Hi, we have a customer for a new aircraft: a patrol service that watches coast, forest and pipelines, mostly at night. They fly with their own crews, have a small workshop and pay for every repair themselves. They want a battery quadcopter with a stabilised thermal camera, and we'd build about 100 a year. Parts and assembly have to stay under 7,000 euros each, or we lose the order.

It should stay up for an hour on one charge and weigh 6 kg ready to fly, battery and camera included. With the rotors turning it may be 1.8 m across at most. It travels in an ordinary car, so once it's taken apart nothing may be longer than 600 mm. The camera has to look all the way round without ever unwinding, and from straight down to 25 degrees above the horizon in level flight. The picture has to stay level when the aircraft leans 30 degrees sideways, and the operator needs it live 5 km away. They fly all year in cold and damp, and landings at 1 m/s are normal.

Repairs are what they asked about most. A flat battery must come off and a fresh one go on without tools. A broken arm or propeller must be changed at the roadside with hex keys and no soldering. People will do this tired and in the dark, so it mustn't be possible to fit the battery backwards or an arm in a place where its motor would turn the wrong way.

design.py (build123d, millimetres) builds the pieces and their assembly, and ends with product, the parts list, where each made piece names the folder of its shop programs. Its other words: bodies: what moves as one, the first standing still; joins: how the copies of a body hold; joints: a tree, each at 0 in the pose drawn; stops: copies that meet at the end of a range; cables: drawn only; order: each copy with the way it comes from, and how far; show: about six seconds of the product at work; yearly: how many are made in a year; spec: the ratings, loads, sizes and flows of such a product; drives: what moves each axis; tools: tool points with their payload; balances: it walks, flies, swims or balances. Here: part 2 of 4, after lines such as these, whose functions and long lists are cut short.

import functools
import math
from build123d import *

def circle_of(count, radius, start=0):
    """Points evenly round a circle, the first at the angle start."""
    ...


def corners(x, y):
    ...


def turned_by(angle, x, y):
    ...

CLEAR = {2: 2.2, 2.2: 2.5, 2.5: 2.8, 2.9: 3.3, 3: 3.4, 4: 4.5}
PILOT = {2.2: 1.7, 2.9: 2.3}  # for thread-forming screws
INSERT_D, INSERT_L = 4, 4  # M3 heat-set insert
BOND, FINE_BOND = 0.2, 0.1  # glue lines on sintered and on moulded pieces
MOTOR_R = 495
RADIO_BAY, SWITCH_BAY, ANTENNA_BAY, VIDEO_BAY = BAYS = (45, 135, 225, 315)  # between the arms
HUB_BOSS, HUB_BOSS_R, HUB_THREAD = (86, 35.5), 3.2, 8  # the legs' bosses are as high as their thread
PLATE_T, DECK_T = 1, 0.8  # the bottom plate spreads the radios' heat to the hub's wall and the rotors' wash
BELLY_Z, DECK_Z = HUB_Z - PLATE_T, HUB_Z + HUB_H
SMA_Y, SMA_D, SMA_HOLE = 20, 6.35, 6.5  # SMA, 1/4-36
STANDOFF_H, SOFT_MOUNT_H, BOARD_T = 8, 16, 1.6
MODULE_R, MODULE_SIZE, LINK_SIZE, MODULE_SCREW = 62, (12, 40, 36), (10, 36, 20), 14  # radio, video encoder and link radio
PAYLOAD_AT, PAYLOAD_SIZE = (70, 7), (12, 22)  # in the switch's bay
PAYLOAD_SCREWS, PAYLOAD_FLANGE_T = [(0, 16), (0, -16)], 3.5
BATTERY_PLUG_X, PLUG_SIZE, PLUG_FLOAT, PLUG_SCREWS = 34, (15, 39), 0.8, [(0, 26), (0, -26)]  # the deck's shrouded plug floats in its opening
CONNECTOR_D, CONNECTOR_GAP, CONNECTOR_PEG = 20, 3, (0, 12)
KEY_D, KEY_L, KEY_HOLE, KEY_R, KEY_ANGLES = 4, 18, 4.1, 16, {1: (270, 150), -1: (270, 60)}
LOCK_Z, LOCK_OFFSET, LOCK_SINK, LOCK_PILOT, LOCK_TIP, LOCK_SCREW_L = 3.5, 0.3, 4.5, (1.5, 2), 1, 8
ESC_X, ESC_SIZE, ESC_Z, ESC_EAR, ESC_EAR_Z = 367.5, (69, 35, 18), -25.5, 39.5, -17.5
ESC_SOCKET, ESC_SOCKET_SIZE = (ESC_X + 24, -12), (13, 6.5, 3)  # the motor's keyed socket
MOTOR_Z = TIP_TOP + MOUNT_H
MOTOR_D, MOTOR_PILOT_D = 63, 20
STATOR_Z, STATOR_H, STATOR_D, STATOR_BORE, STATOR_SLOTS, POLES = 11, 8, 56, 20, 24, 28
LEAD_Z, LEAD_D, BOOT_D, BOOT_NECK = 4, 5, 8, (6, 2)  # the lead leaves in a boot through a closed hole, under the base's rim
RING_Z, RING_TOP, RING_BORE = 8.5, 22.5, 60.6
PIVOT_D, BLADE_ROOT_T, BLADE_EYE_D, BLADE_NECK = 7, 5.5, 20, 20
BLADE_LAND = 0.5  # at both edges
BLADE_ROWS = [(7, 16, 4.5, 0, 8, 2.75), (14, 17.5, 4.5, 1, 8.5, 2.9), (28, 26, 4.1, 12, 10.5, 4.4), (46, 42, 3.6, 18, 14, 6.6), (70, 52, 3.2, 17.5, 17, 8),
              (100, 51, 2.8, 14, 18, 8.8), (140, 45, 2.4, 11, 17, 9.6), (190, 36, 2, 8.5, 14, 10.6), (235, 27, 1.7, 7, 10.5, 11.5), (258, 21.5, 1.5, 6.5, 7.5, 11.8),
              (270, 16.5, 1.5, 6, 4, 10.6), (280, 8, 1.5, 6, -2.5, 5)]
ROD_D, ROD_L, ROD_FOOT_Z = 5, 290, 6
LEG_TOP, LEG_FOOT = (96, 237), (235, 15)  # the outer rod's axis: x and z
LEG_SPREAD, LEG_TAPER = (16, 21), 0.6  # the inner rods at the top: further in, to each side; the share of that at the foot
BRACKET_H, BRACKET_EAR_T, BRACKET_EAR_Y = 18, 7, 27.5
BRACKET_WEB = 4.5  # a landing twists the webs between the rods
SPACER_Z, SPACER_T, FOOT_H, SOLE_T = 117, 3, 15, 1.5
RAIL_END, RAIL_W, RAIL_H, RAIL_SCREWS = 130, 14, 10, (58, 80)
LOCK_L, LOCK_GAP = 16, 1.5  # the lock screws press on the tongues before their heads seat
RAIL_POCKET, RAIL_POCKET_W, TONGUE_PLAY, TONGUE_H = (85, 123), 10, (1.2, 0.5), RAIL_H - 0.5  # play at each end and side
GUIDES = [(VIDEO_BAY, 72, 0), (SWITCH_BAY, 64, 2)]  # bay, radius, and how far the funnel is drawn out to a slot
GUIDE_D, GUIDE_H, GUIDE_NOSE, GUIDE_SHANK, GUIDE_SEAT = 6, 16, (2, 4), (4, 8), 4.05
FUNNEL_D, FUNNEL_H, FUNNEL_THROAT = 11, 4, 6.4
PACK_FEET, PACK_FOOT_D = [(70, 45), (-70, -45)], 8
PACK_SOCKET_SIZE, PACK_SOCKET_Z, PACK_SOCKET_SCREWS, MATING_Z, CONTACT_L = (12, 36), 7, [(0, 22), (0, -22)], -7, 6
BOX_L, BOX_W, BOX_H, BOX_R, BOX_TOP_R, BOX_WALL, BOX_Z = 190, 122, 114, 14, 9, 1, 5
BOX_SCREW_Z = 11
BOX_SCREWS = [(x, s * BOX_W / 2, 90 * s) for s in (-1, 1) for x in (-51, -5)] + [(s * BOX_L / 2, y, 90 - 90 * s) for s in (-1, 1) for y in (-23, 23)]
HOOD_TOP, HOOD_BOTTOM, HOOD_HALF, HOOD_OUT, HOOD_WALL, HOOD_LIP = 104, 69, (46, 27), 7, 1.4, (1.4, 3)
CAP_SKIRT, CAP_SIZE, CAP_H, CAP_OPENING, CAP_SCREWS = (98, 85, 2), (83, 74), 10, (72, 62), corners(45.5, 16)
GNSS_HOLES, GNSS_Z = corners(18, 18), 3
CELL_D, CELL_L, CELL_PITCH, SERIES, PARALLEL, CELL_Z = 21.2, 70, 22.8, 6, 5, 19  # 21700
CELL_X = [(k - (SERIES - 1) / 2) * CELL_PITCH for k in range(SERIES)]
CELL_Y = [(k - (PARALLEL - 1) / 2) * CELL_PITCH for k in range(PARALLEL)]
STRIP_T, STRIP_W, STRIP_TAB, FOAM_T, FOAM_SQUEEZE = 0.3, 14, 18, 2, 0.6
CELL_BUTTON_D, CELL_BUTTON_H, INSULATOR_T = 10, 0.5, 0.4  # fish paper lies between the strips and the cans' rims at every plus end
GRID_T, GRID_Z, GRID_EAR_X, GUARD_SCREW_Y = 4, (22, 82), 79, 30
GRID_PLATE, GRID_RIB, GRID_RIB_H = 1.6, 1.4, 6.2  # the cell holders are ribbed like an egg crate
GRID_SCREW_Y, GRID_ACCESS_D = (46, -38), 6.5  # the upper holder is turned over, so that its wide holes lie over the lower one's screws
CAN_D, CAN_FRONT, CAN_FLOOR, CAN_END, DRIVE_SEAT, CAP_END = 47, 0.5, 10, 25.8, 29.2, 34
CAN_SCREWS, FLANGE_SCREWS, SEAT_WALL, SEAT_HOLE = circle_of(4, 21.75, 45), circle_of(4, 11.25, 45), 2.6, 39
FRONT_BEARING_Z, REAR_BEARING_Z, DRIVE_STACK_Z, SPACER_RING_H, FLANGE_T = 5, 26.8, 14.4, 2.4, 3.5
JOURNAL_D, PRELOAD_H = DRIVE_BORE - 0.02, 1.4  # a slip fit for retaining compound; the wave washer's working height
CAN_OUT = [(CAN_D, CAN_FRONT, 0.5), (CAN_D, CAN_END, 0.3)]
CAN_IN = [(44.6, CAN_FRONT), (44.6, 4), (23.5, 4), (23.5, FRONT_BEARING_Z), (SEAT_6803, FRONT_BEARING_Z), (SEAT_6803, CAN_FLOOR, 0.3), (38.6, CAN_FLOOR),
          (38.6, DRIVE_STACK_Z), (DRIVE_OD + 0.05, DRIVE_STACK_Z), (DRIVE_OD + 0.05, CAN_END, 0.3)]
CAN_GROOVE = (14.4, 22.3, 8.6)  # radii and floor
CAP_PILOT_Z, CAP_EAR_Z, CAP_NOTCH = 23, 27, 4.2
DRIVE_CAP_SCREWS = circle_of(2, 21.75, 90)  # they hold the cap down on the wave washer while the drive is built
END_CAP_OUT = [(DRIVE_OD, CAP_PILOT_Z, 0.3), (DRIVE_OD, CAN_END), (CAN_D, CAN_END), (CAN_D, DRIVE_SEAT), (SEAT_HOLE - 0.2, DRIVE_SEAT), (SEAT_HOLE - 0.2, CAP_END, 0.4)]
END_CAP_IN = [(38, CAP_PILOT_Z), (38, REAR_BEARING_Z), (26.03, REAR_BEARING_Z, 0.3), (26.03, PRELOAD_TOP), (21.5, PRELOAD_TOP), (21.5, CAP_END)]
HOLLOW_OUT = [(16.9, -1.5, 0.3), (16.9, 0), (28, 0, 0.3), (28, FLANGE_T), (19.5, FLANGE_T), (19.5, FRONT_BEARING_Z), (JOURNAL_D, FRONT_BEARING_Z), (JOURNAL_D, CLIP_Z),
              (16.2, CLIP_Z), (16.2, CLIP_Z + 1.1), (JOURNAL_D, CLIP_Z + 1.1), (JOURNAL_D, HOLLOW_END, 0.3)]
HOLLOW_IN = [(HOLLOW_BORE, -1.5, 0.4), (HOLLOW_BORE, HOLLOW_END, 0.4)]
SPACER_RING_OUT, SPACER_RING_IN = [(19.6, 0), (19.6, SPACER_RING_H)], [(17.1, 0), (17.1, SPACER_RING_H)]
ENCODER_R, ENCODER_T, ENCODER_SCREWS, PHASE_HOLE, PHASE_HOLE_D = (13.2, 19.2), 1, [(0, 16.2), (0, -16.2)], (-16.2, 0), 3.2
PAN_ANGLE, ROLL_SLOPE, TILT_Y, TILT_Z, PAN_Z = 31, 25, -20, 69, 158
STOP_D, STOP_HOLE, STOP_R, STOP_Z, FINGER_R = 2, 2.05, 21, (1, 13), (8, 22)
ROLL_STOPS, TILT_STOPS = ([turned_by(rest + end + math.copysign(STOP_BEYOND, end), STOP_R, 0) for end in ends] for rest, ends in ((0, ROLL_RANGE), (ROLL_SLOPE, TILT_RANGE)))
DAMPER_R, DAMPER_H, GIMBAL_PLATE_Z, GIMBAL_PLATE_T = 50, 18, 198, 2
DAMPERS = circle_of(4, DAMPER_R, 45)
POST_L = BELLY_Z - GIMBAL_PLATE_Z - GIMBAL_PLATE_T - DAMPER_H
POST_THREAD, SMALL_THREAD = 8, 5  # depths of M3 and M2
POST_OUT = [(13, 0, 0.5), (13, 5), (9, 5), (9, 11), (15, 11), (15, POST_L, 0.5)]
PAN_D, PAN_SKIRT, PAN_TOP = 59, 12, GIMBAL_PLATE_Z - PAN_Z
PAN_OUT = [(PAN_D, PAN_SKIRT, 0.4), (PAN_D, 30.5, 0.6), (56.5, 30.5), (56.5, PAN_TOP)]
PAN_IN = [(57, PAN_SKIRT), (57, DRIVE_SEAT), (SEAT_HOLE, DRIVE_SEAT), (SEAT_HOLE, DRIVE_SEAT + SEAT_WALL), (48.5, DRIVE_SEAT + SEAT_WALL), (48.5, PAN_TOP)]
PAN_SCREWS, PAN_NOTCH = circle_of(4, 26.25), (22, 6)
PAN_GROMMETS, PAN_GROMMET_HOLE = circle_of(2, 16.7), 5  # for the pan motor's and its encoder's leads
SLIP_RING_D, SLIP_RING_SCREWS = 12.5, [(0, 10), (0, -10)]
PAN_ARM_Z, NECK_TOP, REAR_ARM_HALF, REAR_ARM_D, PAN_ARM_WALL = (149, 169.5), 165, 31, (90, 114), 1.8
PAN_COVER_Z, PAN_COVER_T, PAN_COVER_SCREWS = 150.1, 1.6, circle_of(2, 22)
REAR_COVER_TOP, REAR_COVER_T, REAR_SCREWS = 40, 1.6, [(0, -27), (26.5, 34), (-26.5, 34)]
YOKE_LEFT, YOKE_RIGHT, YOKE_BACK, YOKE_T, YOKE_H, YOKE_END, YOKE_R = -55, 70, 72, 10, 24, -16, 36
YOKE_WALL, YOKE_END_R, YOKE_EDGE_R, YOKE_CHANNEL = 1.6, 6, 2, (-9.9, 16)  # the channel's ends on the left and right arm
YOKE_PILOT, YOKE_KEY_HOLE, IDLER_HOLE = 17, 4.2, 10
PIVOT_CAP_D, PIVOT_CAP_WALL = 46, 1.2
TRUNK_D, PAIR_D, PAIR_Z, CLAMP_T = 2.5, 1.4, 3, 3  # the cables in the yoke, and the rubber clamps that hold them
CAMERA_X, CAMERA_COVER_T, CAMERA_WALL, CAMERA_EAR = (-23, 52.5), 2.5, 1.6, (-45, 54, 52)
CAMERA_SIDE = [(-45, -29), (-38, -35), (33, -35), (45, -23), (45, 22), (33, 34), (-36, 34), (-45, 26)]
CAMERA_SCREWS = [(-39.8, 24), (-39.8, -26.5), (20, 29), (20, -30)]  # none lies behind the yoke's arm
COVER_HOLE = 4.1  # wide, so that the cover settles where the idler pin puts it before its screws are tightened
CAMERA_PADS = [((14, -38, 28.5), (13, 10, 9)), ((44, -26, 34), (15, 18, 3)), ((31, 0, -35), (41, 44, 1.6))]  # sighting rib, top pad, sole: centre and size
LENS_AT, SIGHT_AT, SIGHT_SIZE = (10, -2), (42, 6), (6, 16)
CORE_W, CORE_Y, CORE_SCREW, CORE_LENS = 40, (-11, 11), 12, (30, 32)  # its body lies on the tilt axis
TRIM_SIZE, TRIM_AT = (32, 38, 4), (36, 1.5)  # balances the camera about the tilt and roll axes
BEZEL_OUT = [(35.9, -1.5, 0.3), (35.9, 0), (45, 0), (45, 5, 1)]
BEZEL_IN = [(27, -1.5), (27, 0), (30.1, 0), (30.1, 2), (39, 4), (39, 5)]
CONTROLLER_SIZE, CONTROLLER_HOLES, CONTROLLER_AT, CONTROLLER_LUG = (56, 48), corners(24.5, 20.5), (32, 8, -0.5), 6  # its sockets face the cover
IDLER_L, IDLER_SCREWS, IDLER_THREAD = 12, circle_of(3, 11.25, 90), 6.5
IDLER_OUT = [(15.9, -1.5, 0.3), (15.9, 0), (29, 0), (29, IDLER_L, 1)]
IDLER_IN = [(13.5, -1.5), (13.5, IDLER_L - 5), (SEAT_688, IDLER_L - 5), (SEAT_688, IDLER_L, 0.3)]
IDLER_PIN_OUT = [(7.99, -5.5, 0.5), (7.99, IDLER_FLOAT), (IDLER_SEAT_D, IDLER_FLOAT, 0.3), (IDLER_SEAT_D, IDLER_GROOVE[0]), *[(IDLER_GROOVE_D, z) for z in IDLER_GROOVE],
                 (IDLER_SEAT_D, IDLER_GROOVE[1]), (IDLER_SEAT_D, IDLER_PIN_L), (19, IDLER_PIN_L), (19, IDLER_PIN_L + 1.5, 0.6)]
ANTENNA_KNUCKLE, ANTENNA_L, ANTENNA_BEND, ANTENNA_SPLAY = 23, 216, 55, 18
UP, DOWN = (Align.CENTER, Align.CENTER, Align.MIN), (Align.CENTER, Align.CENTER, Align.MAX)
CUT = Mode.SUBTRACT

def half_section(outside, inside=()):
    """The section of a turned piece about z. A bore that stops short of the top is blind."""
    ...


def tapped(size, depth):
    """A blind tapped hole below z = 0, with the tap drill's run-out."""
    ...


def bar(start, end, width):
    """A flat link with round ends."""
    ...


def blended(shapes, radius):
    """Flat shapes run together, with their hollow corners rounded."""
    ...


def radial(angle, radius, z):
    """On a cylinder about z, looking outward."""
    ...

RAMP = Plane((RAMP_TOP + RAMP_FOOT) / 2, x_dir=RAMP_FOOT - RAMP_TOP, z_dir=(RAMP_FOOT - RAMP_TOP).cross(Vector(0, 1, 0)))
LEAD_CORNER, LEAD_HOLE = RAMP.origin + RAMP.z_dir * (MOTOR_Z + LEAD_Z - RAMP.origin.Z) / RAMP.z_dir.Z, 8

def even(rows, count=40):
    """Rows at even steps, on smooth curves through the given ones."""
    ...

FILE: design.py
def blade_line(row, face):
    """Control points from the leading to the trailing edge: of the upper face (1) or the lower face (-1)."""
    x, chord, thick, angle, lead_y, lead_z = row
    camber = 0.05 * chord * math.tanh(angle / 6)
    points = []
    for share, arch, full in ((0, 0, 0), (0.04, 0.3, 1.35), (0.3, 1.2, 1.3), (0.65, 0.9, 0.55), (1, 0, 0)):
        back, down = turned_by(angle, share * chord, 0)
        points.append(Vector(x, lead_y - back, lead_z - down + arch * camber + face * (BLADE_LAND + full * (thick - BLADE_LAND)) / 2))
    return points


def blade_section(row):
    upper, lower = blade_line(row, 1), blade_line(row, -1)[::-1]
    return Wire([Edge.make_bezier(*upper), Edge.make_line(upper[-1], lower[0]), Edge.make_bezier(*lower), Edge.make_line(lower[-1], upper[0])])


def blade_eye():
    with BuildPart() as eye:
        with BuildSketch():
            add(bar((0, 0), (BLADE_NECK - BLADE_EYE_D / 2, 0), BLADE_EYE_D))
        extrude(amount=BLADE_ROOT_T)
        chamfer(eye.edges().filter_by(Plane.XY), 0.3)
        Cylinder(PIVOT_D / 2, BLADE_ROOT_T, align=UP, mode=CUT)
    return eye.part


def make_anticlockwise_blade():
    with BuildPart() as blade:
        add(blade_eye())
        add(Solid.make_loft([blade_section(row) for row in even(BLADE_ROWS)]))
    return blade.part


def make_clockwise_blade():
    with BuildPart() as blade:
        add(make_anticlockwise_blade())
        mirror(about=Plane.XZ, mode=Mode.REPLACE)
    return blade.part


# ---------------------------------------------------------------- legs


def rod_at(side, z):
    """Where the outer rod (side 0) or an inner one (-1, 1) passes the height z."""
    down = (LEG_TOP[1] - z) / (LEG_TOP[1] - LEG_FOOT[1])
    spread = 1 - down * (1 - LEG_TAPER)
    return Vector(LEG_TOP[0] + down * (LEG_FOOT[0] - LEG_TOP[0]) - abs(side) * LEG_SPREAD[0] * spread, side * LEG_SPREAD[1] * spread, z)


RODS = (0, -1, 1)
ROD_WAYS = [(rod_at(side, 100) - rod_at(side, 0)).normalized() for side in RODS]
ROD_PLACES = [Plane(rod_at(side, ROD_FOOT_Z), z_dir=way).location for side, way in zip(RODS, ROD_WAYS)]


def rod_spot(side, z, outward=0):
    return (rod_at(side, z).X + outward, rod_at(side, z).Y)


def make_leg_rod():
    with BuildPart() as rod:
        Cylinder(ROD_D / 2, ROD_L, align=UP)
    return rod.part


def make_leg_bracket():
    low = BELLY_Z - BRACKET_H
    lobes = [bar(rod_spot(side, BELLY_Z), rod_spot(side, low), 8.5) for side in RODS]
    webs = [bar(rod_spot(0, low, -3), rod_spot(side, low, -1), BRACKET_WEB) for side in (-1, 1)]
    ears = [bar(rod_spot(side, low, -1), (HUB_BOSS[0], side * HUB_BOSS[1]), 8) for side in (-1, 1)]
    with BuildPart() as bracket:
        with BuildSketch(Plane.XY.offset(low)):
            add(blended(lobes + webs + ears, 3.2))
        extrude(amount=BRACKET_H)
        for side in (-1, 1):
            with Locations((HUB_BOSS[0], side * (BRACKET_EAR_Y + 10), low)):
                Box(40, 20, BRACKET_H - BRACKET_EAR_T, align=UP, mode=CUT)
            with Locations((HUB_BOSS[0], side * HUB_BOSS[1], low)):
                Cylinder(CLEAR[3] / 2, BRACKET_H, align=UP, mode=CUT)
        with Locations(ROD_PLACES[0]):  # a landing pushes the outer rod against the end of its hole
            Cylinder(ROD_D / 2 + 0.05, ROD_L, align=UP, mode=CUT)
        with Locations(*ROD_PLACES[1:]):
            Cylinder(ROD_D / 2 + 0.05, ROD_L + 20, align=UP, mode=CUT)
    return bracket.part


def vee(z, width, hollow):
    return blended([bar(rod_spot(0, z), rod_spot(side, z), width) for side in (-1, 1)], hollow)


def make_leg_spacer():
    with BuildPart() as spacer:
        with BuildSketch(Plane.XY.offset(SPACER_Z)):
            add(vee(SPACER_Z + SPACER_T / 2, 11, 6))
        extrude(amount=SPACER_T)
        with Locations(*ROD_PLACES):
            Cylinder(ROD_D / 2 + BOND, ROD_L, align=UP, mode=CUT)
    return spacer.part


FOOT_PLAN = (12, 15, 3)  # the height at which it is centred on the rods, its width, its hollow's radius


def make_foot():
    with BuildPart() as foot:
        with BuildSketch(Plane.XY.offset(SOLE_T)):
            add(vee(*FOOT_PLAN))
        extrude(amount=FOOT_H - SOLE_T)
        fillet(foot.edges().group_by(Axis.Z)[-1], 1.2)
        with Locations(*ROD_PLACES):
            Cylinder(ROD_D / 2 + BOND, 20, align=UP, mode=CUT)
    return foot.part


def make_sole():
    with BuildPart() as sole:
        extrude(vee(*FOOT_PLAN), SOLE_T)
    return sole.part


# ---------------------------------------------------------------- battery


def box_plan(inset):
    with BuildSketch() as plan:
        RectangleRounded(BOX_L - 2 * inset, BOX_W - 2 * inset, BOX_R - inset)
    return plan.sketch


BOX_SCREW_PLACES = [Pos(x, y, BOX_SCREW_Z) * radial(angle, 0, 0) for x, y, angle in BOX_SCREWS]
BASE_RIM_INSET, BASE_FLOOR_T, BASE_RIB = BOX_WALL + 0.3, 1, 1
LOCK_BAYS = (SWITCH_BAY, VIDEO_BAY)
GRID_SCREWS = [(s * GRID_EAR_X, s * y) for s in (1, -1) for y in GRID_SCREW_Y]


def guide_hole(d, slot):
    with BuildSketch() as shape:
        SlotCenterToCenter(slot, d) if slot else Circle(d / 2)
    return shape.sketch


def make_battery_base():
    rib_top = CELL_Z - STRIP_T - FOAM_T + FOAM_SQUEEZE
    with BuildPart() as base:
        extrude(box_plan(-1.5), BOX_Z)
        with Locations(*[Rot(0, 0, a) for a in LOCK_BAYS]):  # tongues that lie in the rails
            with Locations((RAIL_POCKET[1] - 24, 0, 0)):
                Box(48, RAIL_W, 3, align=UP)
        with BuildSketch():
            with Locations(*[Rot(0, 0, a) * Pos(sum(RAIL_POCKET) / 2, 0) for a in LOCK_BAYS]):
                RectangleRounded(RAIL_POCKET[1] - RAIL_POCKET[0] - 2 * TONGUE_PLAY[0], RAIL_POCKET_W - 2 * TONGUE_PLAY[1], 3.2)
            with Locations(*PACK_FEET):
                Circle(PACK_FOOT_D / 2)
        extrude(amount=-TONGUE_H)
        chamfer(base.edges().group_by(Axis.Z)[0], 1.5)
        with Locations(*[radial(a, RAIL_POCKET[1], -RAIL_H / 2) for a in LOCK_BAYS]):
            Cylinder(2.8, RAIL_POCKET[1] - (RAIL_END + LOCK_GAP - LOCK_L), align=DOWN, mode=CUT)
        extrude(box_plan(BASE_RIM_INSET), 15)
        with BuildSketch(Plane.XY.offset(BASE_FLOOR_T)):
            add(box_plan(BASE_RIM_INSET + 1.2))
        extrude(amount=15, mode=CUT)
        with BuildSketch(Plane.XY.offset(BASE_FLOOR_T)):  # ribs under the cells
            with Locations(*[(0, s * y) for s in (-1, 1) for y in (28, 46)]):
                Rectangle(BOX_L - 2 * BASE_RIM_INSET - 2, BASE_RIB)
            with Locations(*[(x, s * 37) for s in (-1, 1) for x in (-56, -19, 19, 56)]):
                Rectangle(BASE_RIB, 18)
            with Locations((-18, 0)):
                Rectangle(80, BASE_RIB)
        extrude(amount=rib_top - BASE_FLOOR_T)
        for bay, radius, slot in GUIDES:
            plan = lambda d, z: Rot(0, 0, bay) * Pos(radius, 0, z) * guide_hole(d, slot)
            extrude(plan(FUNNEL_D + 1.5, 0), FUNNEL_H)
            extrude(plan(FUNNEL_THROAT + 3, 0), rib_top)
            extrude(plan(FUNNEL_THROAT, 0), GUIDE_H + 0.3, mode=CUT)
            loft([plan(FUNNEL_D, 0), plan(FUNNEL_THROAT, FUNNEL_H)], mode=CUT)
        with Locations(*BOX_SCREW_PLACES):
            with Locations((0, 0, -BASE_RIM_INSET - 0.3)):
                Cylinder(3.9, 6.5, align=DOWN)
            with Locations((0, 0, -BOX_WALL)):
                Cylinder(3.8, 2, align=DOWN)
                Cylinder(INSERT_D / 2, 6, align=DOWN, mode=CUT)
        with Locations(*[(x, y, GRID_Z[0]) for x, y in GRID_SCREWS]):
            Cylinder(4.2, GRID_Z[0] - 1, align=DOWN)
            Cylinder(PILOT[2.9] / 2, 10, align=DOWN, mode=CUT)
        with Locations(*[(BATTERY_PLUG_X + x, y, PACK_SOCKET_Z) for x, y in PACK_SOCKET_SCREWS]):
            Cylinder(3, 6, align=DOWN)
            Cylinder(PILOT[2.2] / 2, 6, align=DOWN, mode=CUT)
        with BuildSketch():
            with Locations((BATTERY_PLUG_X, 0)):
                RectangleRounded(PACK_SOCKET_SIZE[0] + 0.5, PACK_SOCKET_SIZE[1] + 0.5, 2.2)
        extrude(amount=8, mode=CUT)
    return base.part


def hood_body(wall, low):
    """The scoop over the vent; it stands furthest out at its mouth, below."""
    with BuildPart() as hood:
        for z, half, out in ((low, HOOD_HALF[1], HOOD_OUT), (HOOD_TOP - 4 * wall, HOOD_HALF[0] - 2 * wall, 0.8 + wall * 0.7)):
            with BuildSketch(Plane.XY.offset(z)):
                with Locations((BOX_L / 2 - 1 - 2 * wall, 0)):
                    Rectangle(out + 1 + wall, 2 * (half - wall), align=(Align.MIN, Align.CENTER))
        loft()
    return hood.part


def make_battery_box():
    with BuildPart() as box:
        extrude(box_plan(0), BOX_H)
        fillet(box.edges().group_by(Axis.Z)[-1], BOX_TOP_R)
        add(hood_body(0, HOOD_BOTTOM))
        with Locations((BOX_L / 2 + HOOD_OUT, 0, HOOD_BOTTOM)):
            Box(HOOD_LIP[0], 2 * HOOD_HALF[1] - 1, HOOD_LIP[1], align=UP)
        with BuildPart(mode=CUT) as room:
            extrude(box_plan(BOX_WALL), BOX_H - BOX_WALL)
            fillet(room.edges().group_by(Axis.Z)[-1], BOX_TOP_R - BOX_WALL)
        add(hood_body(HOOD_WALL, HOOD_BOTTOM), mode=CUT)
        with Locations(*[(x, y, BOX_H) for x, y in CAP_SCREWS]):
            Cylinder(2.8, 6.5, align=DOWN)
            Cylinder(PILOT[2.2] / 2, 5.5, align=DOWN, mode=CUT)
        with BuildSketch(Plane.XY.offset(BOX_H)):
            RectangleRounded(*CAP_OPENING, 6)
        extrude(amount=-BOX_WALL, mode=CUT)
        with Locations(*[Pos(0, 0, -BOX_Z) * place for place in BOX_SCREW_PLACES]):
            Cylinder(CLEAR[3] / 2, 6, mode=CUT)
    return box.part


def make_box_cap():
    with BuildPart() as cap:
        with BuildSketch():
            RectangleRounded(*CAP_SIZE, 10)
        extrude(amount=CAP_H, taper=12)
        fillet(cap.edges().group_by(Axis.Z)[-1], 3.5)
        with BuildSketch():
            RectangleRounded(*CAP_SKIRT[:2], 12)
        extrude(amount=CAP_SKIRT[2])
        with BuildSketch():
            RectangleRounded(CAP_SIZE[0] - 5, CAP_SIZE[1] - 5, 8)
        extrude(amount=CAP_H - BOX_WALL, taper=12, mode=CUT)
        with Locations(*[(x, y, GNSS_Z) for x, y in GNSS_HOLES]):
            Cylinder(2.8, CAP_H - GNSS_Z - 1, align=UP)
            Cylinder(PILOT[2.2] / 2, 5.8, align=UP, mode=CUT)
        with Locations(*CAP_SCREWS):
            Cylinder(CLEAR[2.2] / 2, CAP_H, align=UP, mode=CUT)
    return cap.part


def make_cell_holder():
    length, width = SERIES * CELL_PITCH + GRID_RIB, PARALLEL * CELL_PITCH + GRID_RIB
    with BuildPart() as holder:
        Box(length, width, GRID_PLATE, align=UP)
        with GridLocations(CELL_PITCH, 0, SERIES + 1, 1):
            Box(GRID_RIB, width, GRID_RIB_H, align=UP)
        with GridLocations(0, CELL_PITCH, 1, PARALLEL + 1):
            Box(length, GRID_RIB, GRID_RIB_H, align=UP)
        with BuildSketch():
            with Locations(*corners(GRID_EAR_X - 5, 38.5)):
                RectangleRounded(20, 25, 4)
        extrude(amount=GRID_T)
        with BuildSketch():
            with Locations(*[(x, y) for x in CELL_X for y in CELL_Y]):
                Circle(CELL_D / 2 + BOND)
            with Locations(*GRID_SCREWS):
                Circle(CLEAR[2.9] / 2)
            with Locations(*[(x, -y) for x, y in GRID_SCREWS]):
                Circle(GRID_ACCESS_D / 2)
            with Locations(*corners(GRID_EAR_X, GUARD_SCREW_Y)):
                Circle(PILOT[2.2] / 2)
        extrude(amount=GRID_RIB_H, mode=CUT)
    return holder.part


STRIP_L = (PARALLEL - 1) * CELL_PITCH + STRIP_W
BALANCE_TAB = STRIP_L / 2 + 5.5


def make_link_strip():
    with BuildPart() as strip:
        with BuildSketch():
            RectangleRounded(CELL_PITCH + STRIP_W, STRIP_L, 3)
            with Locations((0, STRIP_L / 2)):
                RectangleRounded(5, 2 * (BALANCE_TAB - STRIP_L / 2) + 2, 1)  # for the balance lead
            with Locations(*[(0, y + CELL_PITCH / 2) for y in CELL_Y[:-1]]):
                RectangleRounded(CELL_PITCH + 2, 10, 3, mode=CUT)
        extrude(amount=STRIP_T)
    return strip.part


def make_terminal_strip():
    with BuildPart() as strip:
        with BuildSketch():
            RectangleRounded(STRIP_W, STRIP_L, 3)
            with Locations((STRIP_TAB / 2, 0)):
                RectangleRounded(STRIP_TAB + 2, 30, 3)
        extrude(amount=STRIP_T)
    return strip.part


def make_cell_insulator():
    with BuildPart() as paper:
        with BuildSketch():
            RectangleRounded(CELL_PITCH - 0.4, PARALLEL * CELL_PITCH, 3)
            with Locations(*[(0, y) for y in CELL_Y]):
                Circle(CELL_BUTTON_D / 2 + 0.5, mode=CUT)
        extrude(amount=INSULATOR_T)
    return paper.part


def make_foam_pad():
    with BuildPart() as pad:
        with BuildSketch():
            RectangleRounded((SERIES - 1) * CELL_PITCH + STRIP_W + 2, STRIP_L + 2, 5)
        extrude(amount=FOAM_T)
    return pad.part


# ---------------------------------------------------------------- gimbal


def make_damper_post():
    with BuildPart() as post:
        revolve(half_section(POST_OUT), Axis.Z)
        with Locations(Pos(0, 0, POST_L), Rot(180, 0, 0)):
            add(tapped(3, POST_THREAD), mode=CUT)
    return post.part


def make_gimbal_plate():
    with BuildPart() as plate:
        with BuildSketch():
            add(blended([Circle(PAN_D / 2 + 1, mode=Mode.PRIVATE), *[bar((0, 0), spot, 17) for spot in DAMPERS]], 6))
            Circle(SLIP_RING_D / 2 + 0.15, mode=CUT)
            with Locations(*DAMPERS):
                Circle(CLEAR[3] / 2, mode=CUT)
            with Locations(*PAN_SCREWS):
                Circle(CLEAR[2] / 2 + 0.1, mode=CUT)
            with Locations(*SLIP_RING_SCREWS):
                Circle(1, mode=CUT)
            with Locations(*PAN_GROMMETS):
                Circle(PAN_GROMMET_HOLE / 2, mode=CUT)
        extrude(amount=GIMBAL_PLATE_T)
    return plate.part


def make_pan_housing():
    with BuildPart() as housing:
        revolve(half_section(PAN_OUT, PAN_IN), Axis.Z)
        with Locations(*[Pos(0, 0, PAN_TOP) * Rot(0, 0, a) for a in (45, 135)]):
            Box(PAN_D, *PAN_NOTCH, align=DOWN, mode=CUT)
        with Locations(*[(x, y, DRIVE_SEAT) for x, y in CAN_SCREWS]):
            Cylinder(CLEAR[2] / 2, SEAT_WALL, align=UP, mode=CUT)
        with Locations(*[(x, y, PAN_TOP) for x, y in PAN_SCREWS]):
            add(tapped(2, SMALL_THREAD), mode=CUT)
    return housing.part


def make_drive_can():
    with BuildPart() as can:
        revolve(half_section(CAN_OUT, CAN_IN), Axis.Z)
        with BuildSketch():
            Circle(CAN_GROOVE[1])
            Circle(CAN_GROOVE[0], mode=CUT)
        extrude(amount=CAN_GROOVE[2], mode=CUT)
        with Locations(*[(x, y, CAN_END) for x, y in CAN_SCREWS + DRIVE_CAP_SCREWS]):
            add(tapped(2, SMALL_THREAD), mode=CUT)
        with Locations(*ROLL_STOPS, *TILT_STOPS):
            Cylinder(STOP_HOLE / 2, STOP_Z[1], align=UP, mode=CUT)
    return can.part


def make_drive_cap():
    with BuildPart() as cap:
        revolve(half_section(END_CAP_OUT, END_CAP_IN), Axis.Z)
        with BuildSketch(Plane.XY.offset(CAP_EAR_Z)):
            for x, y in DRIVE_CAP_SCREWS:
                add(bar((x, y), (1.3 * x, 1.3 * y), CAP_NOTCH))
        extrude(amount=DRIVE_SEAT - CAP_EAR_Z, mode=CUT)
        with Locations(*CAN_SCREWS, *DRIVE_CAP_SCREWS):
            Cylinder(CLEAR[2] / 2, CAP_END, align=UP, mode=CUT)
        with Locations(*ENCODER_SCREWS):
            Cylinder(1, CAP_END, align=UP, mode=CUT)
        with Locations(PHASE_HOLE):
            Cylinder(PHASE_HOLE_D / 2, CAP_END, align=UP, mode=CUT)
    return cap.part


FINGER = radial(0, FINGER_R[0], FLANGE_T / 2)


def make_hollow_shaft():
    with BuildPart() as shaft:
        revolve(half_section(HOLLOW_OUT, HOLLOW_IN), Axis.Z)
        with Locations(*FLANGE_SCREWS):
            Cylinder(1, FLANGE_T, align=UP, mode=CUT)
        with Locations(FINGER):
            Cylinder(STOP_HOLE / 2, FINGER_R[1], align=UP, mode=CUT)
    return shaft.part


def make_spacer_ring():
    with BuildPart() as spacer:
        revolve(half_section(SPACER_RING_OUT, SPACER_RING_IN), Axis.Z)
    return spacer.part


ENCODER_BACK = -4


def make_encoder_board():
    with BuildPart() as board:
        with BuildSketch():
            Circle(ENCODER_R[1])
            Circle(ENCODER_R[0], mode=CUT)
            split(bisect_by=Plane.YZ.offset(ENCODER_BACK))
            with Locations(*ENCODER_SCREWS):
                Circle(1.1, mode=CUT)
        extrude(amount=ENCODER_T)
    return board.part


ROLL_FRAME = Pos(0, TILT_Y, TILT_Z) * Rot(ROLL_SLOPE, 0, 0)  # y runs back along the roll axis
ALONG_ROLL = ROLL_FRAME * Rot(-90, 0, 180)  # z runs back along it, y up the rear arm


def rear_arm_plan(inset, top):
    with BuildSketch() as plan:
        Circle(REAR_ARM_HALF - inset)
        Rectangle(2 * (REAR_ARM_HALF - inset), top, align=(Align.CENTER, Align.MIN))
        fillet(plan.vertices().group_by(Axis.Y)[-1], 4)
    return plan.sketch


def elbow_body(wall):
    """The pan arm's neck and the rear arm that leans back from it."""
    on = lambda back, z: (TILT_Y + back / math.cos(math.radians(ROLL_SLOPE)) - (z - TILT_Z) * math.tan(math.radians(ROLL_SLOPE)), z)
    front, back, low, top = REAR_ARM_D[0] + wall, REAR_ARM_D[1] - wall, PAN_ARM_Z[0] + wall, NECK_TOP - wall
    with BuildPart() as elbow:
        with BuildSketch(Plane.YZ) as side:
            Polygon((0, low), on(front, low), on(front, 60), on(back, 60), on(back, top), (0, top), align=None)
            fillet(side.vertices().sort_by_distance((*on(back, top), 0))[0], 12 - wall)
            fillet(side.vertices().sort_by_distance((*on(front, low), 0))[0], 3 + wall)
        extrude(amount=REAR_ARM_HALF + 1, both=True)
        with BuildSketch(Plane(ALONG_ROLL)):
            add(rear_arm_plan(wall, 130))
        extrude(amount=REAR_ARM_D[1] + 1, mode=Mode.INTERSECT)
        with BuildSketch():
            Polygon(*[(s * (x - wall), y) for s in (1, -1) for x, y in ((24, -1), (REAR_ARM_HALF + 1, 40), (REAR_ARM_HALF + 1, 130))[::s]], align=None)
        extrude(amount=NECK_TOP + 1, mode=Mode.INTERSECT)
    return elbow.part


def make_pan_arm():
    low, top = PAN_ARM_Z
    seat = YOKE_BACK + DRIVE_SEAT
    with BuildPart() as arm:
        add(elbow_body(0))
        add(elbow_body(PAN_ARM_WALL), mode=CUT)
        with Locations((0, 0, low - 0.5)):
            Cylinder(PAN_D / 2, top - low + 0.5, align=UP)
            Cylinder(PAN_D / 2 - 1.8, PAN_Z - SEAT_WALL - low + 0.5, align=UP, mode=CUT)
        with Locations(*[(x, y, PAN_COVER_Z + PAN_COVER_T) for x, y in PAN_COVER_SCREWS]):
            Cylinder(3, 5, align=UP)
            Cylinder(PILOT[2.2] / 2, 5.5, align=UP, mode=CUT)
        with Locations((0, PAN_D / 2 - 1, low + PAN_ARM_WALL + 0.1)):
            Box(16, 8, 4.4, align=UP, mode=CUT)  # cable way
        with Locations((0, 0, PAN_Z)):
            Cylinder(PAN_D / 2 - 1.5, 20, align=UP, mode=CUT)
            Cylinder(8.7, 5, align=DOWN, mode=CUT)
            with Locations(*FLANGE_SCREWS):
                Cylinder(CLEAR[2] / 2 + 0.1, 5, align=DOWN, mode=CUT)
        with BuildSketch(Plane(ALONG_ROLL).offset(REAR_ARM_D[1])):
            add(rear_arm_plan(3.5, REAR_COVER_TOP - 3))
        extrude(amount=-PAN_ARM_WALL - 1, mode=CUT)
        with Locations(ALONG_ROLL):
            with Locations((0, 0, REAR_ARM_D[0] - 2)):
                Cylinder(REAR_ARM_HALF - 2.5, 2.5, align=UP)
                Cylinder(CAN_D / 2 + 2, seat + SEAT_WALL - REAR_ARM_D[0] + 2, align=UP)
            with Locations(*[(x, y, REAR_ARM_D[1]) for x, y in REAR_SCREWS]):
                Cylinder(3.1, 8, align=DOWN)
                Cylinder(PILOT[2.2] / 2, 6, align=DOWN, mode=CUT)
            with Locations((0, 0, seat)):
                Cylinder(CAN_D / 2 + 0.3, 20, align=DOWN, mode=CUT)
                Cylinder(SEAT_HOLE / 2 + 0.1, SEAT_WALL, align=UP, mode=CUT)
                with Locations(*CAN_SCREWS):
                    Cylinder(CLEAR[2] / 2, SEAT_WALL, align=UP, mode=CUT)
    return arm.part


def make_pan_cover():
    with BuildPart() as cover:
        Cylinder(PAN_D / 2 - 2.1, PAN_COVER_T, align=UP)
        chamfer(cover.edges().group_by(Axis.Z)[-1], 0.3)
        with Locations(*PAN_COVER_SCREWS):
            Cylinder(CLEAR[2.2] / 2, PAN_COVER_T, align=UP, mode=CUT)
    return cover.part


def make_rear_cover():
    with BuildPart() as cover:
        extrude(rear_arm_plan(0.8, REAR_COVER_TOP), REAR_COVER_T)
        chamfer(cover.edges().group_by(Axis.Z)[-1], 0.6)
        with Locations(*REAR_SCREWS):
            Cylinder(CLEAR[2.2] / 2, REAR_COVER_T, align=UP, mode=CUT)
    return cover.part


def yoke_line(left_end, right_end):
    """The middle of the yoke's wall, from its left arm round the back to its right arm."""
    left, right, back = YOKE_LEFT - YOKE_T / 2, YOKE_RIGHT + YOKE_T / 2, YOKE_BACK - YOKE_T / 2
    with BuildLine() as line:
        FilletPolyline((left, left_end), (left, back), (right, back), (right, right_end), radius=YOKE_R - YOKE_T / 2)
    return line.wire()


def yoke_channel(width, ends=YOKE_CHANNEL):
    return Face(yoke_line(*ends).offset_2d(width / 2))


TILT_DRIVE = Pos(YOKE_LEFT, 0, 0) * Rot(0, 90, 0)  # in the yoke's and in the camera's frame

ROLL_DRIVE = Pos(0, YOKE_BACK, 0) * Rot(-90, 0, 180)  # in the yoke's frame
IDLER_LOCK = Pos(YOKE_RIGHT + YOKE_T / 2, 0, -YOKE_H / 2) * Rot(180, 0, 0)  # the idler pin's set screw


def make_yoke():
    with BuildPart() as yoke:
        with BuildSketch():
            add(yoke_channel(YOKE_T, (YOKE_END - 5, YOKE_END - 5)))
            split(bisect_by=Plane.XZ.offset(-YOKE_END), keep=Keep.BOTTOM)
        extrude(amount=YOKE_H / 2, both=True)
        fillet([e for e in yoke.edges().group_by(Axis.Z)[-1] if e.center().Y > YOKE_END + 1], YOKE_EDGE_R)
        with BuildSketch(Plane.YZ):
            with Locations((YOKE_END - 1e-3, 0)):
                RectangleRounded(120, YOKE_H + 2e-3, YOKE_END_R, align=(Align.MIN, Align.CENTER))
        extrude(amount=100, both=True, mode=Mode.INTERSECT)
        with BuildSketch(Plane.XY.offset(-YOKE_H / 2)):
            add(yoke_channel(YOKE_T - 2 * YOKE_WALL))
        extrude(amount=YOKE_H - YOKE_WALL, mode=CUT)
        for place, through in ((TILT_DRIVE, YOKE_T), (ROLL_DRIVE, YOKE_WALL + 1)):
            with Locations(place):
                Cylinder(YOKE_PILOT / 2, through, align=DOWN, mode=CUT)
                with Locations(*FLANGE_SCREWS):
                    Cylinder(CLEAR[2] / 2, YOKE_WALL + 1, align=DOWN, mode=CUT)
                with Locations(*[(x, y, -YOKE_T) for x, y in FLANGE_SCREWS]):
                    Cylinder(YOKE_KEY_HOLE / 2, YOKE_WALL + 1, align=UP, mode=CUT)  # for the screw and its key
        with Locations(radial(0, YOKE_RIGHT, 0)):
            Cylinder(IDLER_HOLE / 2, YOKE_T, align=UP, mode=CUT)
        with Locations(IDLER_LOCK):
            Cylinder(1.5, YOKE_H / 2, align=DOWN, mode=CUT)
    return yoke.part


YOKE_STRIP_T = 1.2


def make_yoke_strip():
    with BuildPart() as strip:
        with BuildSketch():
            add(yoke_channel(YOKE_T - 2 * YOKE_WALL - 2 * BOND, (YOKE_CHANNEL[0] + 3, YOKE_CHANNEL[1])))
        extrude(amount=YOKE_STRIP_T)
    return strip.part


def make_cable_clamp():
    """Pushed up the yoke's channel over the cables; it is a little wider than the channel."""
    with BuildPart() as clamp:
        with BuildSketch():
            RectangleRounded(YOKE_T - 2 * YOKE_WALL + 0.6, 16, 1)
            add(bar((0, -PAIR_Z), (0, 9), PAIR_D), mode=CUT)
            Circle(TRUNK_D / 2, mode=CUT)
        extrude(amount=CLAMP_T)
    return clamp.part


def make_pivot_cap():
    """A round hood over the end of the yoke's left arm."""
    depth = YOKE_T - 0.5
    with BuildPart() as cap:
        Cylinder(PIVOT_CAP_D / 2, PIVOT_CAP_WALL, align=UP)
        Cylinder(PIVOT_CAP_D / 2, depth, align=DOWN)
        chamfer(cap.edges().group_by(Axis.Z)[-1], 0.6)
        Cylinder(PIVOT_CAP_D / 2 - PIVOT_CAP_WALL, depth, align=DOWN, mode=CUT)
        with Locations((0, -PIVOT_CAP_D / 2)):
            Box(YOKE_H + 3 * BOND, PIVOT_CAP_D / 2, depth, align=DOWN, mode=CUT)
        Cylinder(YOKE_PILOT / 2 - BOND, YOKE_WALL - 0.3, align=DOWN)
    return cap.part


def camera_side(inset):
    with BuildSketch(Plane.YZ) as side:
        Polygon(*CAMERA_SIDE, align=None)
        fillet(side.vertices(), 3)
        if inset:
            offset(amount=-inset)
    return side.sketch


CAMERA_FRONT = Pos(0, CAMERA_SIDE[0][0], 0) * Rot(90, 0, 0)  # on the face, looking forward
CORE_SCREWS = [(LENS_AT[0] + s * CORE_SCREW, sum(CORE_Y) / 2) for s in (-1, 1)]
CORE_SEAT = LENS_AT[1] - CORE_W / 2


def make_camera_case():
    left, right = CAMERA_X
    floor = min(z for y, z in CAMERA_SIDE)
    with BuildPart() as case:
        extrude(camera_side(0).moved(Pos(left, 0, 0)), right - left, dir=(1, 0, 0))
        fillet(case.edges().group_by(Axis.X)[0], 1.5)
        with BuildSketch(Plane.YZ.offset(CAMERA_EAR[0])):  # the tilt motor's housing
            RectangleRounded(*CAMERA_EAR[1:], 16)
        extrude(amount=left - CAMERA_EAR[0])
        chamfer(case.edges().group_by(Axis.X)[0], 0.8)
        for centre, size in CAMERA_PADS:
            with Locations(centre):
                Box(*size)
        extrude(camera_side(CAMERA_WALL).moved(Pos(left + CAMERA_WALL, 0, 0)), right - left, dir=(1, 0, 0), mode=CUT)
        with BuildPart():
            with Locations(*[Pos(right, y, z) * Rot(0, 90, 0) for y, z in CAMERA_SCREWS]):
                Cylinder(4.2, 9, align=DOWN)
                Cylinder(PILOT[2.9] / 2, 8, align=DOWN, mode=CUT)
            with BuildSketch(Plane.YZ.offset(CONTROLLER_AT[0])):  # lugs for the gimbal board
                with Locations(CONTROLLER_AT[1:]):
                    for y, z in CONTROLLER_HOLES:
                        add(bar((y, z), (y, 2 * z), 5.6))
                    with Locations(*CONTROLLER_HOLES):
                        Circle(PILOT[2.2] / 2, mode=CUT)
            extrude(amount=-CONTROLLER_LUG)
            with Locations(*[(x, y, CORE_SEAT) for x, y in CORE_SCREWS]):
                Cylinder(5, CORE_SEAT - floor, align=DOWN)
            extrude(camera_side(0.5).moved(Pos(left, 0, 0)), right - left, dir=(1, 0, 0), mode=Mode.INTERSECT)
        with Locations(*[(x, y, CORE_SEAT) for x, y in CORE_SCREWS]):
            Cylinder(CLEAR[3] / 2, 20, align=DOWN, mode=CUT)
            with Locations((0, 0, -3)):
                Cylinder(3.2, 20, align=DOWN, mode=CUT)
        with Locations(TILT_DRIVE * Pos(0, 0, DRIVE_SEAT)):
            Cylinder(CAN_D / 2 + 0.3, 30, align=DOWN, mode=CUT)
            Cylinder(SEAT_HOLE / 2 + 0.1, 8, align=UP, mode=CUT)
            with Locations(*CAN_SCREWS):
                Cylinder(CLEAR[2] / 2, 8, align=UP, mode=CUT)
            with Locations((0, 0, SEAT_WALL)):
                Cylinder(CAN_D / 2 + 0.8, 4, align=UP, mode=CUT)
        with BuildSketch(Plane(CAMERA_FRONT)):
            with Locations(LENS_AT):
                Circle(BEZEL_OUT[0][0] / 2 + BOND)
            with Locations(SIGHT_AT):
                RectangleRounded(SIGHT_SIZE[0] + 2 * BOND, SIGHT_SIZE[1] + 2 * BOND, 1)
        extrude(amount=-CAMERA_WALL, mode=CUT)
    return case.part


def make_camera_cover():
    with BuildPart() as cover:
        extrude(camera_side(0), CAMERA_COVER_T, dir=(1, 0, 0))
        fillet(cover.edges().group_by(Axis.X)[-1], 1.5)
        with Locations(Rot(0, 90, 0) * Rot(0, 0, 90)):
            Cylinder(8.25, 8, mode=CUT)
            for places, d in ((CAMERA_SCREWS, COVER_HOLE), (IDLER_SCREWS, CLEAR[2.5])):
                with Locations(*places):
                    Cylinder(d / 2, 8, mode=CUT)
    return cover.part


def make_trim_weight():
    with BuildPart() as weight:
        with BuildSketch():
            RectangleRounded(*TRIM_SIZE[:2], 2)
        extrude(amount=TRIM_SIZE[2])
    return weight.part


def make_lens_bezel():
    with BuildPart() as bezel:
        revolve(half_section(BEZEL_OUT, BEZEL_IN), Axis.Z)
    return bezel.part


def make_sight_window():
    with BuildPart() as window:
        with BuildSketch():
            RectangleRounded(*SIGHT_SIZE, 0.9)
        extrude(amount=1.5)
    return window.part


def make_idler_housing():
    with BuildPart() as housing:
        revolve(half_section(IDLER_OUT, IDLER_IN), Axis.Z)
        with Locations(*[Pos(x, y, 0) * Rot(180, 0, 0) for x, y in IDLER_SCREWS]):
            add(tapped(2.5, IDLER_THREAD), mode=CUT)
    return housing.part


def make_idler_pin():
    with BuildPart() as pin:
        revolve(half_section(IDLER_PIN_OUT), Axis.Z)
    return pin.part


def make_gimbal_board():
    with BuildPart() as board:
        with BuildSketch():
            RectangleRounded(*CONTROLLER_SIZE, 3)
            with Locations(*CONTROLLER_HOLES):
                Circle(1.25, mode=CUT)
        extrude(amount=BOARD_T)
    return board.part


# ---------------------------------------------------------------- bought parts

CAP_HEADS = {2: (3.8, 2, 1.5), 2.5: (4.5, 2.5, 2), 3: (5.5, 3, 2.5)}  # ISO 4762: across, high, key
BUTTON_HEADS = {2.5: (4.7, 1.4, 1.5), 3: (5.7, 1.65, 2), 4: (7.6, 2.2, 2.5)}  # ISO 7380
PAN_HEADS = {2.2: (4.2, 1.8), 2.9: (5.5, 2.4)}


def hexagon(flats):
    with BuildSketch() as shape:
        RegularPolygon(flats / 2, 6, major_radius=False)
    return shape.sketch


@functools.cache
def make_screw(size, length, heads="button"):
    across, high, key = (BUTTON_HEADS if heads == "button" else CAP_HEADS)[size]
    with BuildPart() as screw:
        with BuildSketch(Plane.XZ):
            with BuildLine():
                Polyline((across / 2, 0.15 * high), (across / 2, 0), (size / 2, 0), (size / 2, 0.12 * size - length), (0.38 * size, -length), (0, -length), (0, high), (0.65 * key, high))
                if heads == "button":
                    RadiusArc((0.65 * key, high), (across / 2, 0.15 * high), 0.6 * across)
                else:
                    Polyline((0.65 * key, high), (0.46 * across, high), (across / 2, 0.9 * high), (across / 2, 0.15 * high))
            make_face()
        revolve(axis=Axis.Z)
        extrude(hexagon(key).moved(Pos(0, 0, high)), -0.55 * high, mode=CUT)
    return screw.part


@functools.cache
def make_tapping_screw(size, length):
    across, high = PAN_HEADS[size]
    with BuildPart() as screw:
        revolve(half_section([(0.2 * size, -length), (size, 0.8 * size - length), (size, 0), (across, 0), (across, 0.55 * high), (0.66 * across, high)]), Axis.Z)
        with Locations(Pos(0, 0, high), Pos(0, 0, high) * Rot(0, 0, 90)):
            Box(0.5 * across, 0.12 * across, 0.6 * high, align=DOWN, mode=CUT)
    return screw.part


@functools.cache
def make_ring(bore, outside, high, low=0):
    """A washer, insert, lens or magnet."""
    with BuildPart() as ring:
        with Locations((0, 0, low)):
            Cylinder(outside / 2, high, align=UP)
            if bore:
                Cylinder(bore / 2, high, align=UP, mode=CUT)
    return ring.part


@functools.cache
def make_nut(bore, flats, high):
    with BuildPart() as nut:
        extrude(hexagon(flats), high)
        Cylinder(bore / 2, high, align=UP, mode=CUT)
    return nut.part


def make_inner_ring(bore, outside, wide):
    return make_ring(bore, bore + 0.32 * (outside - bore), wide)


def make_outer_ring(bore, outside, wide):
    shield, race = bore + 0.32 * (outside - bore) + 0.4, outside - 0.32 * (outside - bore)
    with BuildPart() as ring:
        revolve(half_section([(outside, 0), (outside, wide)], [(race, 0), (race, 0.3), (shield, 0.3), (shield, wide - 0.3), (race, wide - 0.3), (race, wide)]), Axis.Z)
    return ring.part


def make_circlip(groove, thick, back, lug, wide, gap, hole):
    inner, across = groove / 2, gap / 2 + wide / 2
    with BuildPart() as ring:
        with BuildSketch() as flat:
            with Locations((0, 0.2 * back)):
                Circle(inner + 0.8 * back)
            with Locations((-across, -0.6 * inner), (across, -0.6 * inner)):
                Rectangle(wide, inner + lug, align=(Align.CENTER, Align.MAX))
            Circle(inner + lug, mode=Mode.INTERSECT)
            Circle(inner, mode=CUT)
            Rectangle(gap, inner + 2 * lug, align=(Align.CENTER, Align.MAX), mode=CUT)
            fillet(flat.vertices(), 0.15 * back)
            with Locations(*[(s * across, -math.sqrt((inner + lug - hole) ** 2 - across**2)) for s in (-1, 1)]):
                Circle(hole / 2, mode=CUT)
        extrude(amount=thick)
    return ring.part


def make_wave_washer(bore=21.4, outside=25.6, thick=0.3, high=PRELOAD_H):
    wave = (high - thick) / 2
    edge = lambda r: Edge.make_spline([(x, y, wave + wave * math.cos(3 * math.atan2(y, x))) for x, y in circle_of(36, r)], periodic=True)
    with BuildPart() as washer:
        extrude(Face.make_surface_from_curves(edge(bore / 2), edge(outside / 2)), thick, dir=(0, 0, 1))
    return washer.part


def make_o_ring(bore, cord):
    with BuildPart() as ring:
        Torus((bore + cord) / 2, cord / 2)
    return ring.part


def make_set_screw(size, length):
    with BuildPart() as screw:
        revolve(half_section([(size, -length, 0.12 * size), (size, 0)]), Axis.Z)
        extrude(hexagon(size / 2), -0.65 * size, mode=CUT)
    return screw.part


def make_dowel(ends):
    return make_turned([(STOP_D, 0, 0.2), (STOP_D, ends[1] - ends[0], 0.2)])


def make_turned(outside, inside=()):
    with BuildPart() as part:
        revolve(half_section(outside, inside), Axis.Z)
    return part.part


def make_cone_screw():
    """Its tip is at z = 0."""
    with BuildPart() as screw:
        revolve(half_section([(4, 0, (4 - LOCK_TIP) / 2), (4, LOCK_SCREW_L)]), Axis.Z)
        extrude(hexagon(2).moved(Pos(0, 0, LOCK_SCREW_L)), -2.5, mode=CUT)
    return screw.part


KEY_STUD = 3


def make_key_pin():
    with BuildPart() as pin:
        revolve(half_section([(3, -KEY_STUD, 0.3), (3, 0), (KEY_D, 0), (KEY_D, KEY_L - 3), (1.5, KEY_L)]), Axis.Z)
        extrude(hexagon(4.5), 2)
    return pin.part


def make_guide_pin():
    return make_turned([(GUIDE_SHANK[0], -GUIDE_SHANK[1], 0.4), (GUIDE_SHANK[0], 0), (GUIDE_D, 0), (GUIDE_D, GUIDE_H - GUIDE_NOSE[1]), (GUIDE_NOSE[0], GUIDE_H)])


BEND = 3.2  # a cable's least radius, in diameters


def make_lead_boot():
    """Bent with the motor's lead, from the motor's base to just above the ramp's grommet; in the arm's frame."""
    neck = radial(180, MOTOR_D / 2 - MOTOR_R, MOTOR_Z + LEAD_Z)
    start = (neck * Pos(0, 0, 2)).position
    with BuildPart() as boot:
        with BuildLine() as path:
            FilletPolyline(start, LEAD_CORNER, RAMP.from_local_coords((0, 0, 2)), radius=BEND * LEAD_D)
        with BuildSketch(Plane(neck).offset(2)):
            Circle(BOOT_D / 2)
            Circle(LEAD_D / 2, mode=CUT)
        sweep(path=path.wire())
        with Locations(neck):
            add(make_turned([(BOOT_NECK[0], -BOOT_NECK[1]), (BOOT_NECK[0], 0), (BOOT_D - 1, 0), (BOOT_D, 2)], [(LEAD_D, -BOOT_NECK[1]), (LEAD_D, 2)]))
    return boot.part


def make_thumb_screw():
    with BuildPart() as screw:
        revolve(half_section([(5, -LOCK_L, 0.6), (5, 0), (20, 0, 0.5), (20, 4, 0.5)]), Axis.Z)
        with PolarLocations(10.3, 24):
            Cylinder(0.7, 4, align=UP, mode=CUT)
        with Locations((0, 0, 4)):
            Cylinder(7.5, 0.8, align=DOWN, mode=CUT)
            Cylinder(3, 0.8, align=DOWN)
    return screw.part


def make_stator_core():
    with BuildPart() as core:
        with BuildSketch(Plane.XY.offset(STATOR_Z)):
            Circle(STATOR_D / 2)
            Circle(STATOR_BORE / 2, mode=CUT)
            with PolarLocations(0, STATOR_SLOTS, 180 / STATOR_SLOTS):
                Polygon((15, -0.8), (26.6, -2.2), (27, -0.7), (29, -0.7), (29, 0.7), (27, 0.7), (26.6, 2.2), (15, 0.8), align=None, mode=CUT)
        extrude(amount=STATOR_H)
    return core.part


def make_stator_winding():
    head = 1.6
    with BuildPart() as winding:
        with BuildSketch(Plane.XY.offset(STATOR_Z - head)):
            with PolarLocations(0, STATOR_SLOTS):  # a coil on each tooth
                Polygon((16, -1.9), (26, -2.2), (26, 2.2), (16, 1.9), align=None)
        extrude(amount=STATOR_H + 2 * head)
        add(make_ring(32, 36, head, STATOR_Z - head - 0.4))  # the coils' links
        add(make_stator_core(), mode=CUT)
        with Locations(radial(180, 27, LEAD_Z)):  # the start of the lead
            Cylinder(LEAD_D / 2 - 0.2, 2, align=UP)
            Cylinder(1.5, 6, align=DOWN)
        with Locations((-22.5, 0, LEAD_Z)):
            Cylinder(1.4, STATOR_Z - LEAD_Z - 1, align=UP)
    return winding.part


def make_magnet_ring():
    with BuildPart() as ring:
        revolve(half_section([(MOTOR_D, RING_Z), (MOTOR_D, RING_TOP)], [(RING_BORE, RING_Z), (RING_BORE, RING_TOP)]), Axis.Z)
        with Locations((0, 0, STATOR_Z)):
            with PolarLocations(STATOR_D / 2 + 1.5, POLES):
                Box(2.2, 5, STATOR_H, align=UP)
    return ring.part


def make_speed_controller():
    with BuildPart() as unit:
        with Locations((ESC_X, 0, ESC_Z)):
            Box(*ESC_SIZE, align=UP)
            with GridLocations(5.5, 0, 7, 1):
                Box(2.5, ESC_SIZE[1], 3, align=UP, mode=CUT)  # fins
            with GridLocations(0, 6, 1, 5):
                Box(ESC_SIZE[0], 3.5, 3, align=UP, mode=CUT)
        with Locations((*ESC_SOCKET, ESC_Z + ESC_SIZE[2])):
            Box(*ESC_SOCKET_SIZE, align=UP)
        with BuildSketch(Plane.XY.offset(ESC_EAR_Z)):
            add(bar((ESC_X - ESC_EAR, 0), (ESC_X + ESC_EAR, 0), 7))
            with Locations((ESC_X - ESC_EAR, 0), (ESC_X + ESC_EAR, 0)):
                Circle(CLEAR[2.2] / 2, mode=CUT)
        extrude(amount=1.2)
    return unit.part


def make_led():
    with BuildPart() as led:
        revolve(half_section([(5.8, 0), (5.8, 1), (5, 1), (5, 8.6)]), Axis.Z)
        fillet(led.edges().group_by(Axis.Z)[-1], 2.4)
        with Locations((1.25, 0), (-1.25, 0)):
            Box(0.5, 0.5, 4, align=DOWN)
    return led.part


ARM_CONTACTS = {3.5: [(0, 4), (0, -4)], 1: corners(5.5, 2)}
BATTERY_CONTACTS = {5: [(0, 11), (0, -11)], 1: [(x, y) for x in (-2, 2) for y in (-3, 0, 3)]}


def make_arm_connector(pins):
    """Its flange lies on z = 0, and it mates toward +z."""
    with BuildPart() as half:
        revolve(half_section([(CONNECTOR_D - 0.1, -9, 0.5), (CONNECTOR_D - 0.1, 0), (26, 0), (26, 1.2)]), Axis.Z)
        with Locations(CONNECTOR_PEG):
            Cylinder(0.95, 1.4, align=DOWN)
        for d, places in ARM_CONTACTS.items():
            with Locations(*[(x, y, 1.2) for x, y in places]):
                Cylinder(d / 2, 7.5, align=UP if pins else DOWN, mode=Mode.ADD if pins else CUT)
    return half.part


PLUG_BACK, PLUG_FLANGE_T = -7, 4


def make_battery_plug():
    """Its flange lies under the deck, on z = 0; the pins stand inside a shroud."""
    floor = DECK_T + RAIL_H + MATING_Z - 0.1
    with BuildPart() as plug:
        with BuildSketch(Plane.XY.offset(PLUG_BACK)):
            RectangleRounded(*PLUG_SIZE, 3.5)
        extrude(amount=floor + CONTACT_L + 0.6 - PLUG_BACK)
        with BuildSketch(Plane.XY.offset(floor)):
            RectangleRounded(PACK_SOCKET_SIZE[0] + 0.3, PACK_SOCKET_SIZE[1] + 0.3, 2.15)
        extrude(amount=CONTACT_L + 1, mode=CUT)
        chamfer(plug.faces().sort_by(Axis.Z)[-1].inner_wires()[0].edges(), 0.8)
        with BuildSketch():
            RectangleRounded(PLUG_SIZE[0] + 4, PLUG_SIZE[1] + 4, 5)
        extrude(amount=-1)
        with BuildSketch():
            add(bar(*PLUG_SCREWS, 7))
        extrude(amount=-PLUG_FLANGE_T)
        with Locations(*PLUG_SCREWS):
            Cylinder(1.5, PLUG_FLANGE_T, align=DOWN, mode=CUT)
        for d, places in BATTERY_CONTACTS.items():
            with Locations(*[(x, y, floor) for x, y in places]):
                Cylinder(d / 2, CONTACT_L, align=UP)
    return plug.part


def make_battery_socket():
    """Its ears lie on z = 0, and it mates downward; the contacts begin 2 inside their holes."""
    face = MATING_Z - PACK_SOCKET_Z
    with BuildPart() as socket:
        with BuildSketch(Plane.XY.offset(face)):
            RectangleRounded(*PACK_SOCKET_SIZE, 2)
        extrude(amount=3 - face)
        chamfer(socket.edges().group_by(Axis.Z)[0], 0.5)
        with BuildSketch():
            add(bar(*PACK_SOCKET_SCREWS, 7))
            with Locations(*PACK_SOCKET_SCREWS):
                Circle(CLEAR[2.2] / 2, mode=CUT)
        extrude(amount=1.5)
        for d, places in BATTERY_CONTACTS.items():
            with Locations(*[(x, y, face) for x, y in places]):
                Cylinder(d / 2, CONTACT_L + 1, align=UP, mode=CUT)
    return socket.part


def make_module(size=MODULE_SIZE):
    """A radio or video encoder in a finned case, standing on its edge."""
    with BuildPart() as module:
        Box(*size, align=UP)
        with Locations((size[0] / 2, 0, 8)):
            with GridLocations(0, 5, 1, 7):
                Box(4, 2.5, size[2], align=UP, mode=CUT)
        with Locations((0, MODULE_SCREW), (0, -MODULE_SCREW)):
            Cylinder(1.5, 6, align=UP, mode=CUT)
    return module.part


def make_soft_mount():
    return make_turned([(3, -5.5, 0.3), (3, 0), (6.5, 0), (6.5, 2), (5.5, 2), (5.5, SOFT_MOUNT_H - 2), (6.5, SOFT_MOUNT_H - 2), (6.5, SOFT_MOUNT_H)]) - Pos(0, 0, SOFT_MOUNT_H) * Cylinder(1.5, 5, align=DOWN)


def make_damper():
    folds = [(d, DAMPER_H * share) for d, share in ((16, 0), (16, 0.08), (13, 0.16), (19, 0.33), (15, 0.5), (19, 0.67), (13, 0.84), (16, 0.92), (16, 1))]
    return make_turned([*folds, (3, DAMPER_H), (3, DAMPER_H + 6, 0.3)], [(3, 0), (3, 6)])


def make_payload_socket():
    with BuildPart() as socket:
        with BuildSketch():
            RectangleRounded(PAYLOAD_SIZE[0] + 3, PAYLOAD_SIZE[1] + 3, 3)
            add(bar(*PAYLOAD_SCREWS, 7))
            with Locations(*PAYLOAD_SCREWS):
                Circle(1.5, mode=CUT)
        extrude(amount=PAYLOAD_FLANGE_T)
        with BuildSketch():
            RectangleRounded(*PAYLOAD_SIZE, 2)
        extrude(amount=-12)
        with Locations((0, 0, -12)):
            Box(PAYLOAD_SIZE[0] - 4, PAYLOAD_SIZE[1] - 4, 8, align=UP, mode=CUT)
    return socket.part


def make_payload_plug():
    with BuildPart() as plug:
        with BuildSketch(Plane.XY.offset(-12)):
            RectangleRounded(PAYLOAD_SIZE[0] + 2, PAYLOAD_SIZE[1] + 5, 3)
        extrude(amount=-26)
        chamfer(plug.edges().group_by(Axis.Z)[0], 1.5)
        with Locations((0, 0, -12)):
            Box(PAYLOAD_SIZE[0] - 3.96, PAYLOAD_SIZE[1] - 3.96, 7.5, align=UP)
    return plug.part


def make_grommet(bore, hole, flange, panel, lip=1.5):
    with BuildPart() as grommet:
        with Locations((0, 0, lip / 2), (0, 0, -panel - lip / 2)):
            Cylinder(flange / 2, lip)
        fillet(grommet.edges(), 0.4 * lip)
        Cylinder(hole / 2, panel, align=DOWN)
        with Locations((0, 0, lip)):
            Cylinder(bore / 2, panel + 2 * lip, align=DOWN, mode=CUT)
    return grommet.part


SMA_THREAD, SMA_MOUTH = 11, 5


def make_sma_socket():
    with BuildPart() as socket:
        extrude(hexagon(8), -2)
        Cylinder(2, 8, align=DOWN)
        Cylinder(SMA_D / 2, SMA_THREAD, align=UP)
    return socket.part


def make_long_antenna():
    with BuildPart() as antenna:
        revolve(half_section([(10, 0, 0.5), (10, 9), (11.5, 10), (11.5, ANTENNA_KNUCKLE)], [(SMA_D, 0), (SMA_D, SMA_THREAD - SMA_MOUTH)]), Axis.Z)
        with Locations((0, 0, ANTENNA_KNUCKLE)):
            Sphere(6.8, rotation=(90, 0, 0))
        with Locations(Pos(0, 0, ANTENNA_KNUCKLE) * Rot(0, ANTENNA_BEND, 0)):
            add(make_turned([(12.5, 0), (11.5, 0.6 * ANTENNA_L), (8, 0.7 * ANTENNA_L), (7, ANTENNA_L, 1.5)]))
    return antenna.part


def make_stub_antenna():
    return make_turned([(10, 0, 0.5), (10, 9), (9, 10), (8.5, 36, 1.5)], [(SMA_D, 0), (SMA_D, SMA_THREAD - SMA_MOUTH)])


SWITCH_HEAD, SWITCH_HEAD_H, SWITCH_BUTTON, SWITCH_TRAVEL, SWITCH_DEPTH, SWITCH_TAB_L, SWITCH_PANEL = 14, 1.5, 9, 1.5, 18, 5, 2
SWITCH_TABS = [(-3, 0), (0, 0), (3, 0)]  # run, common, stop
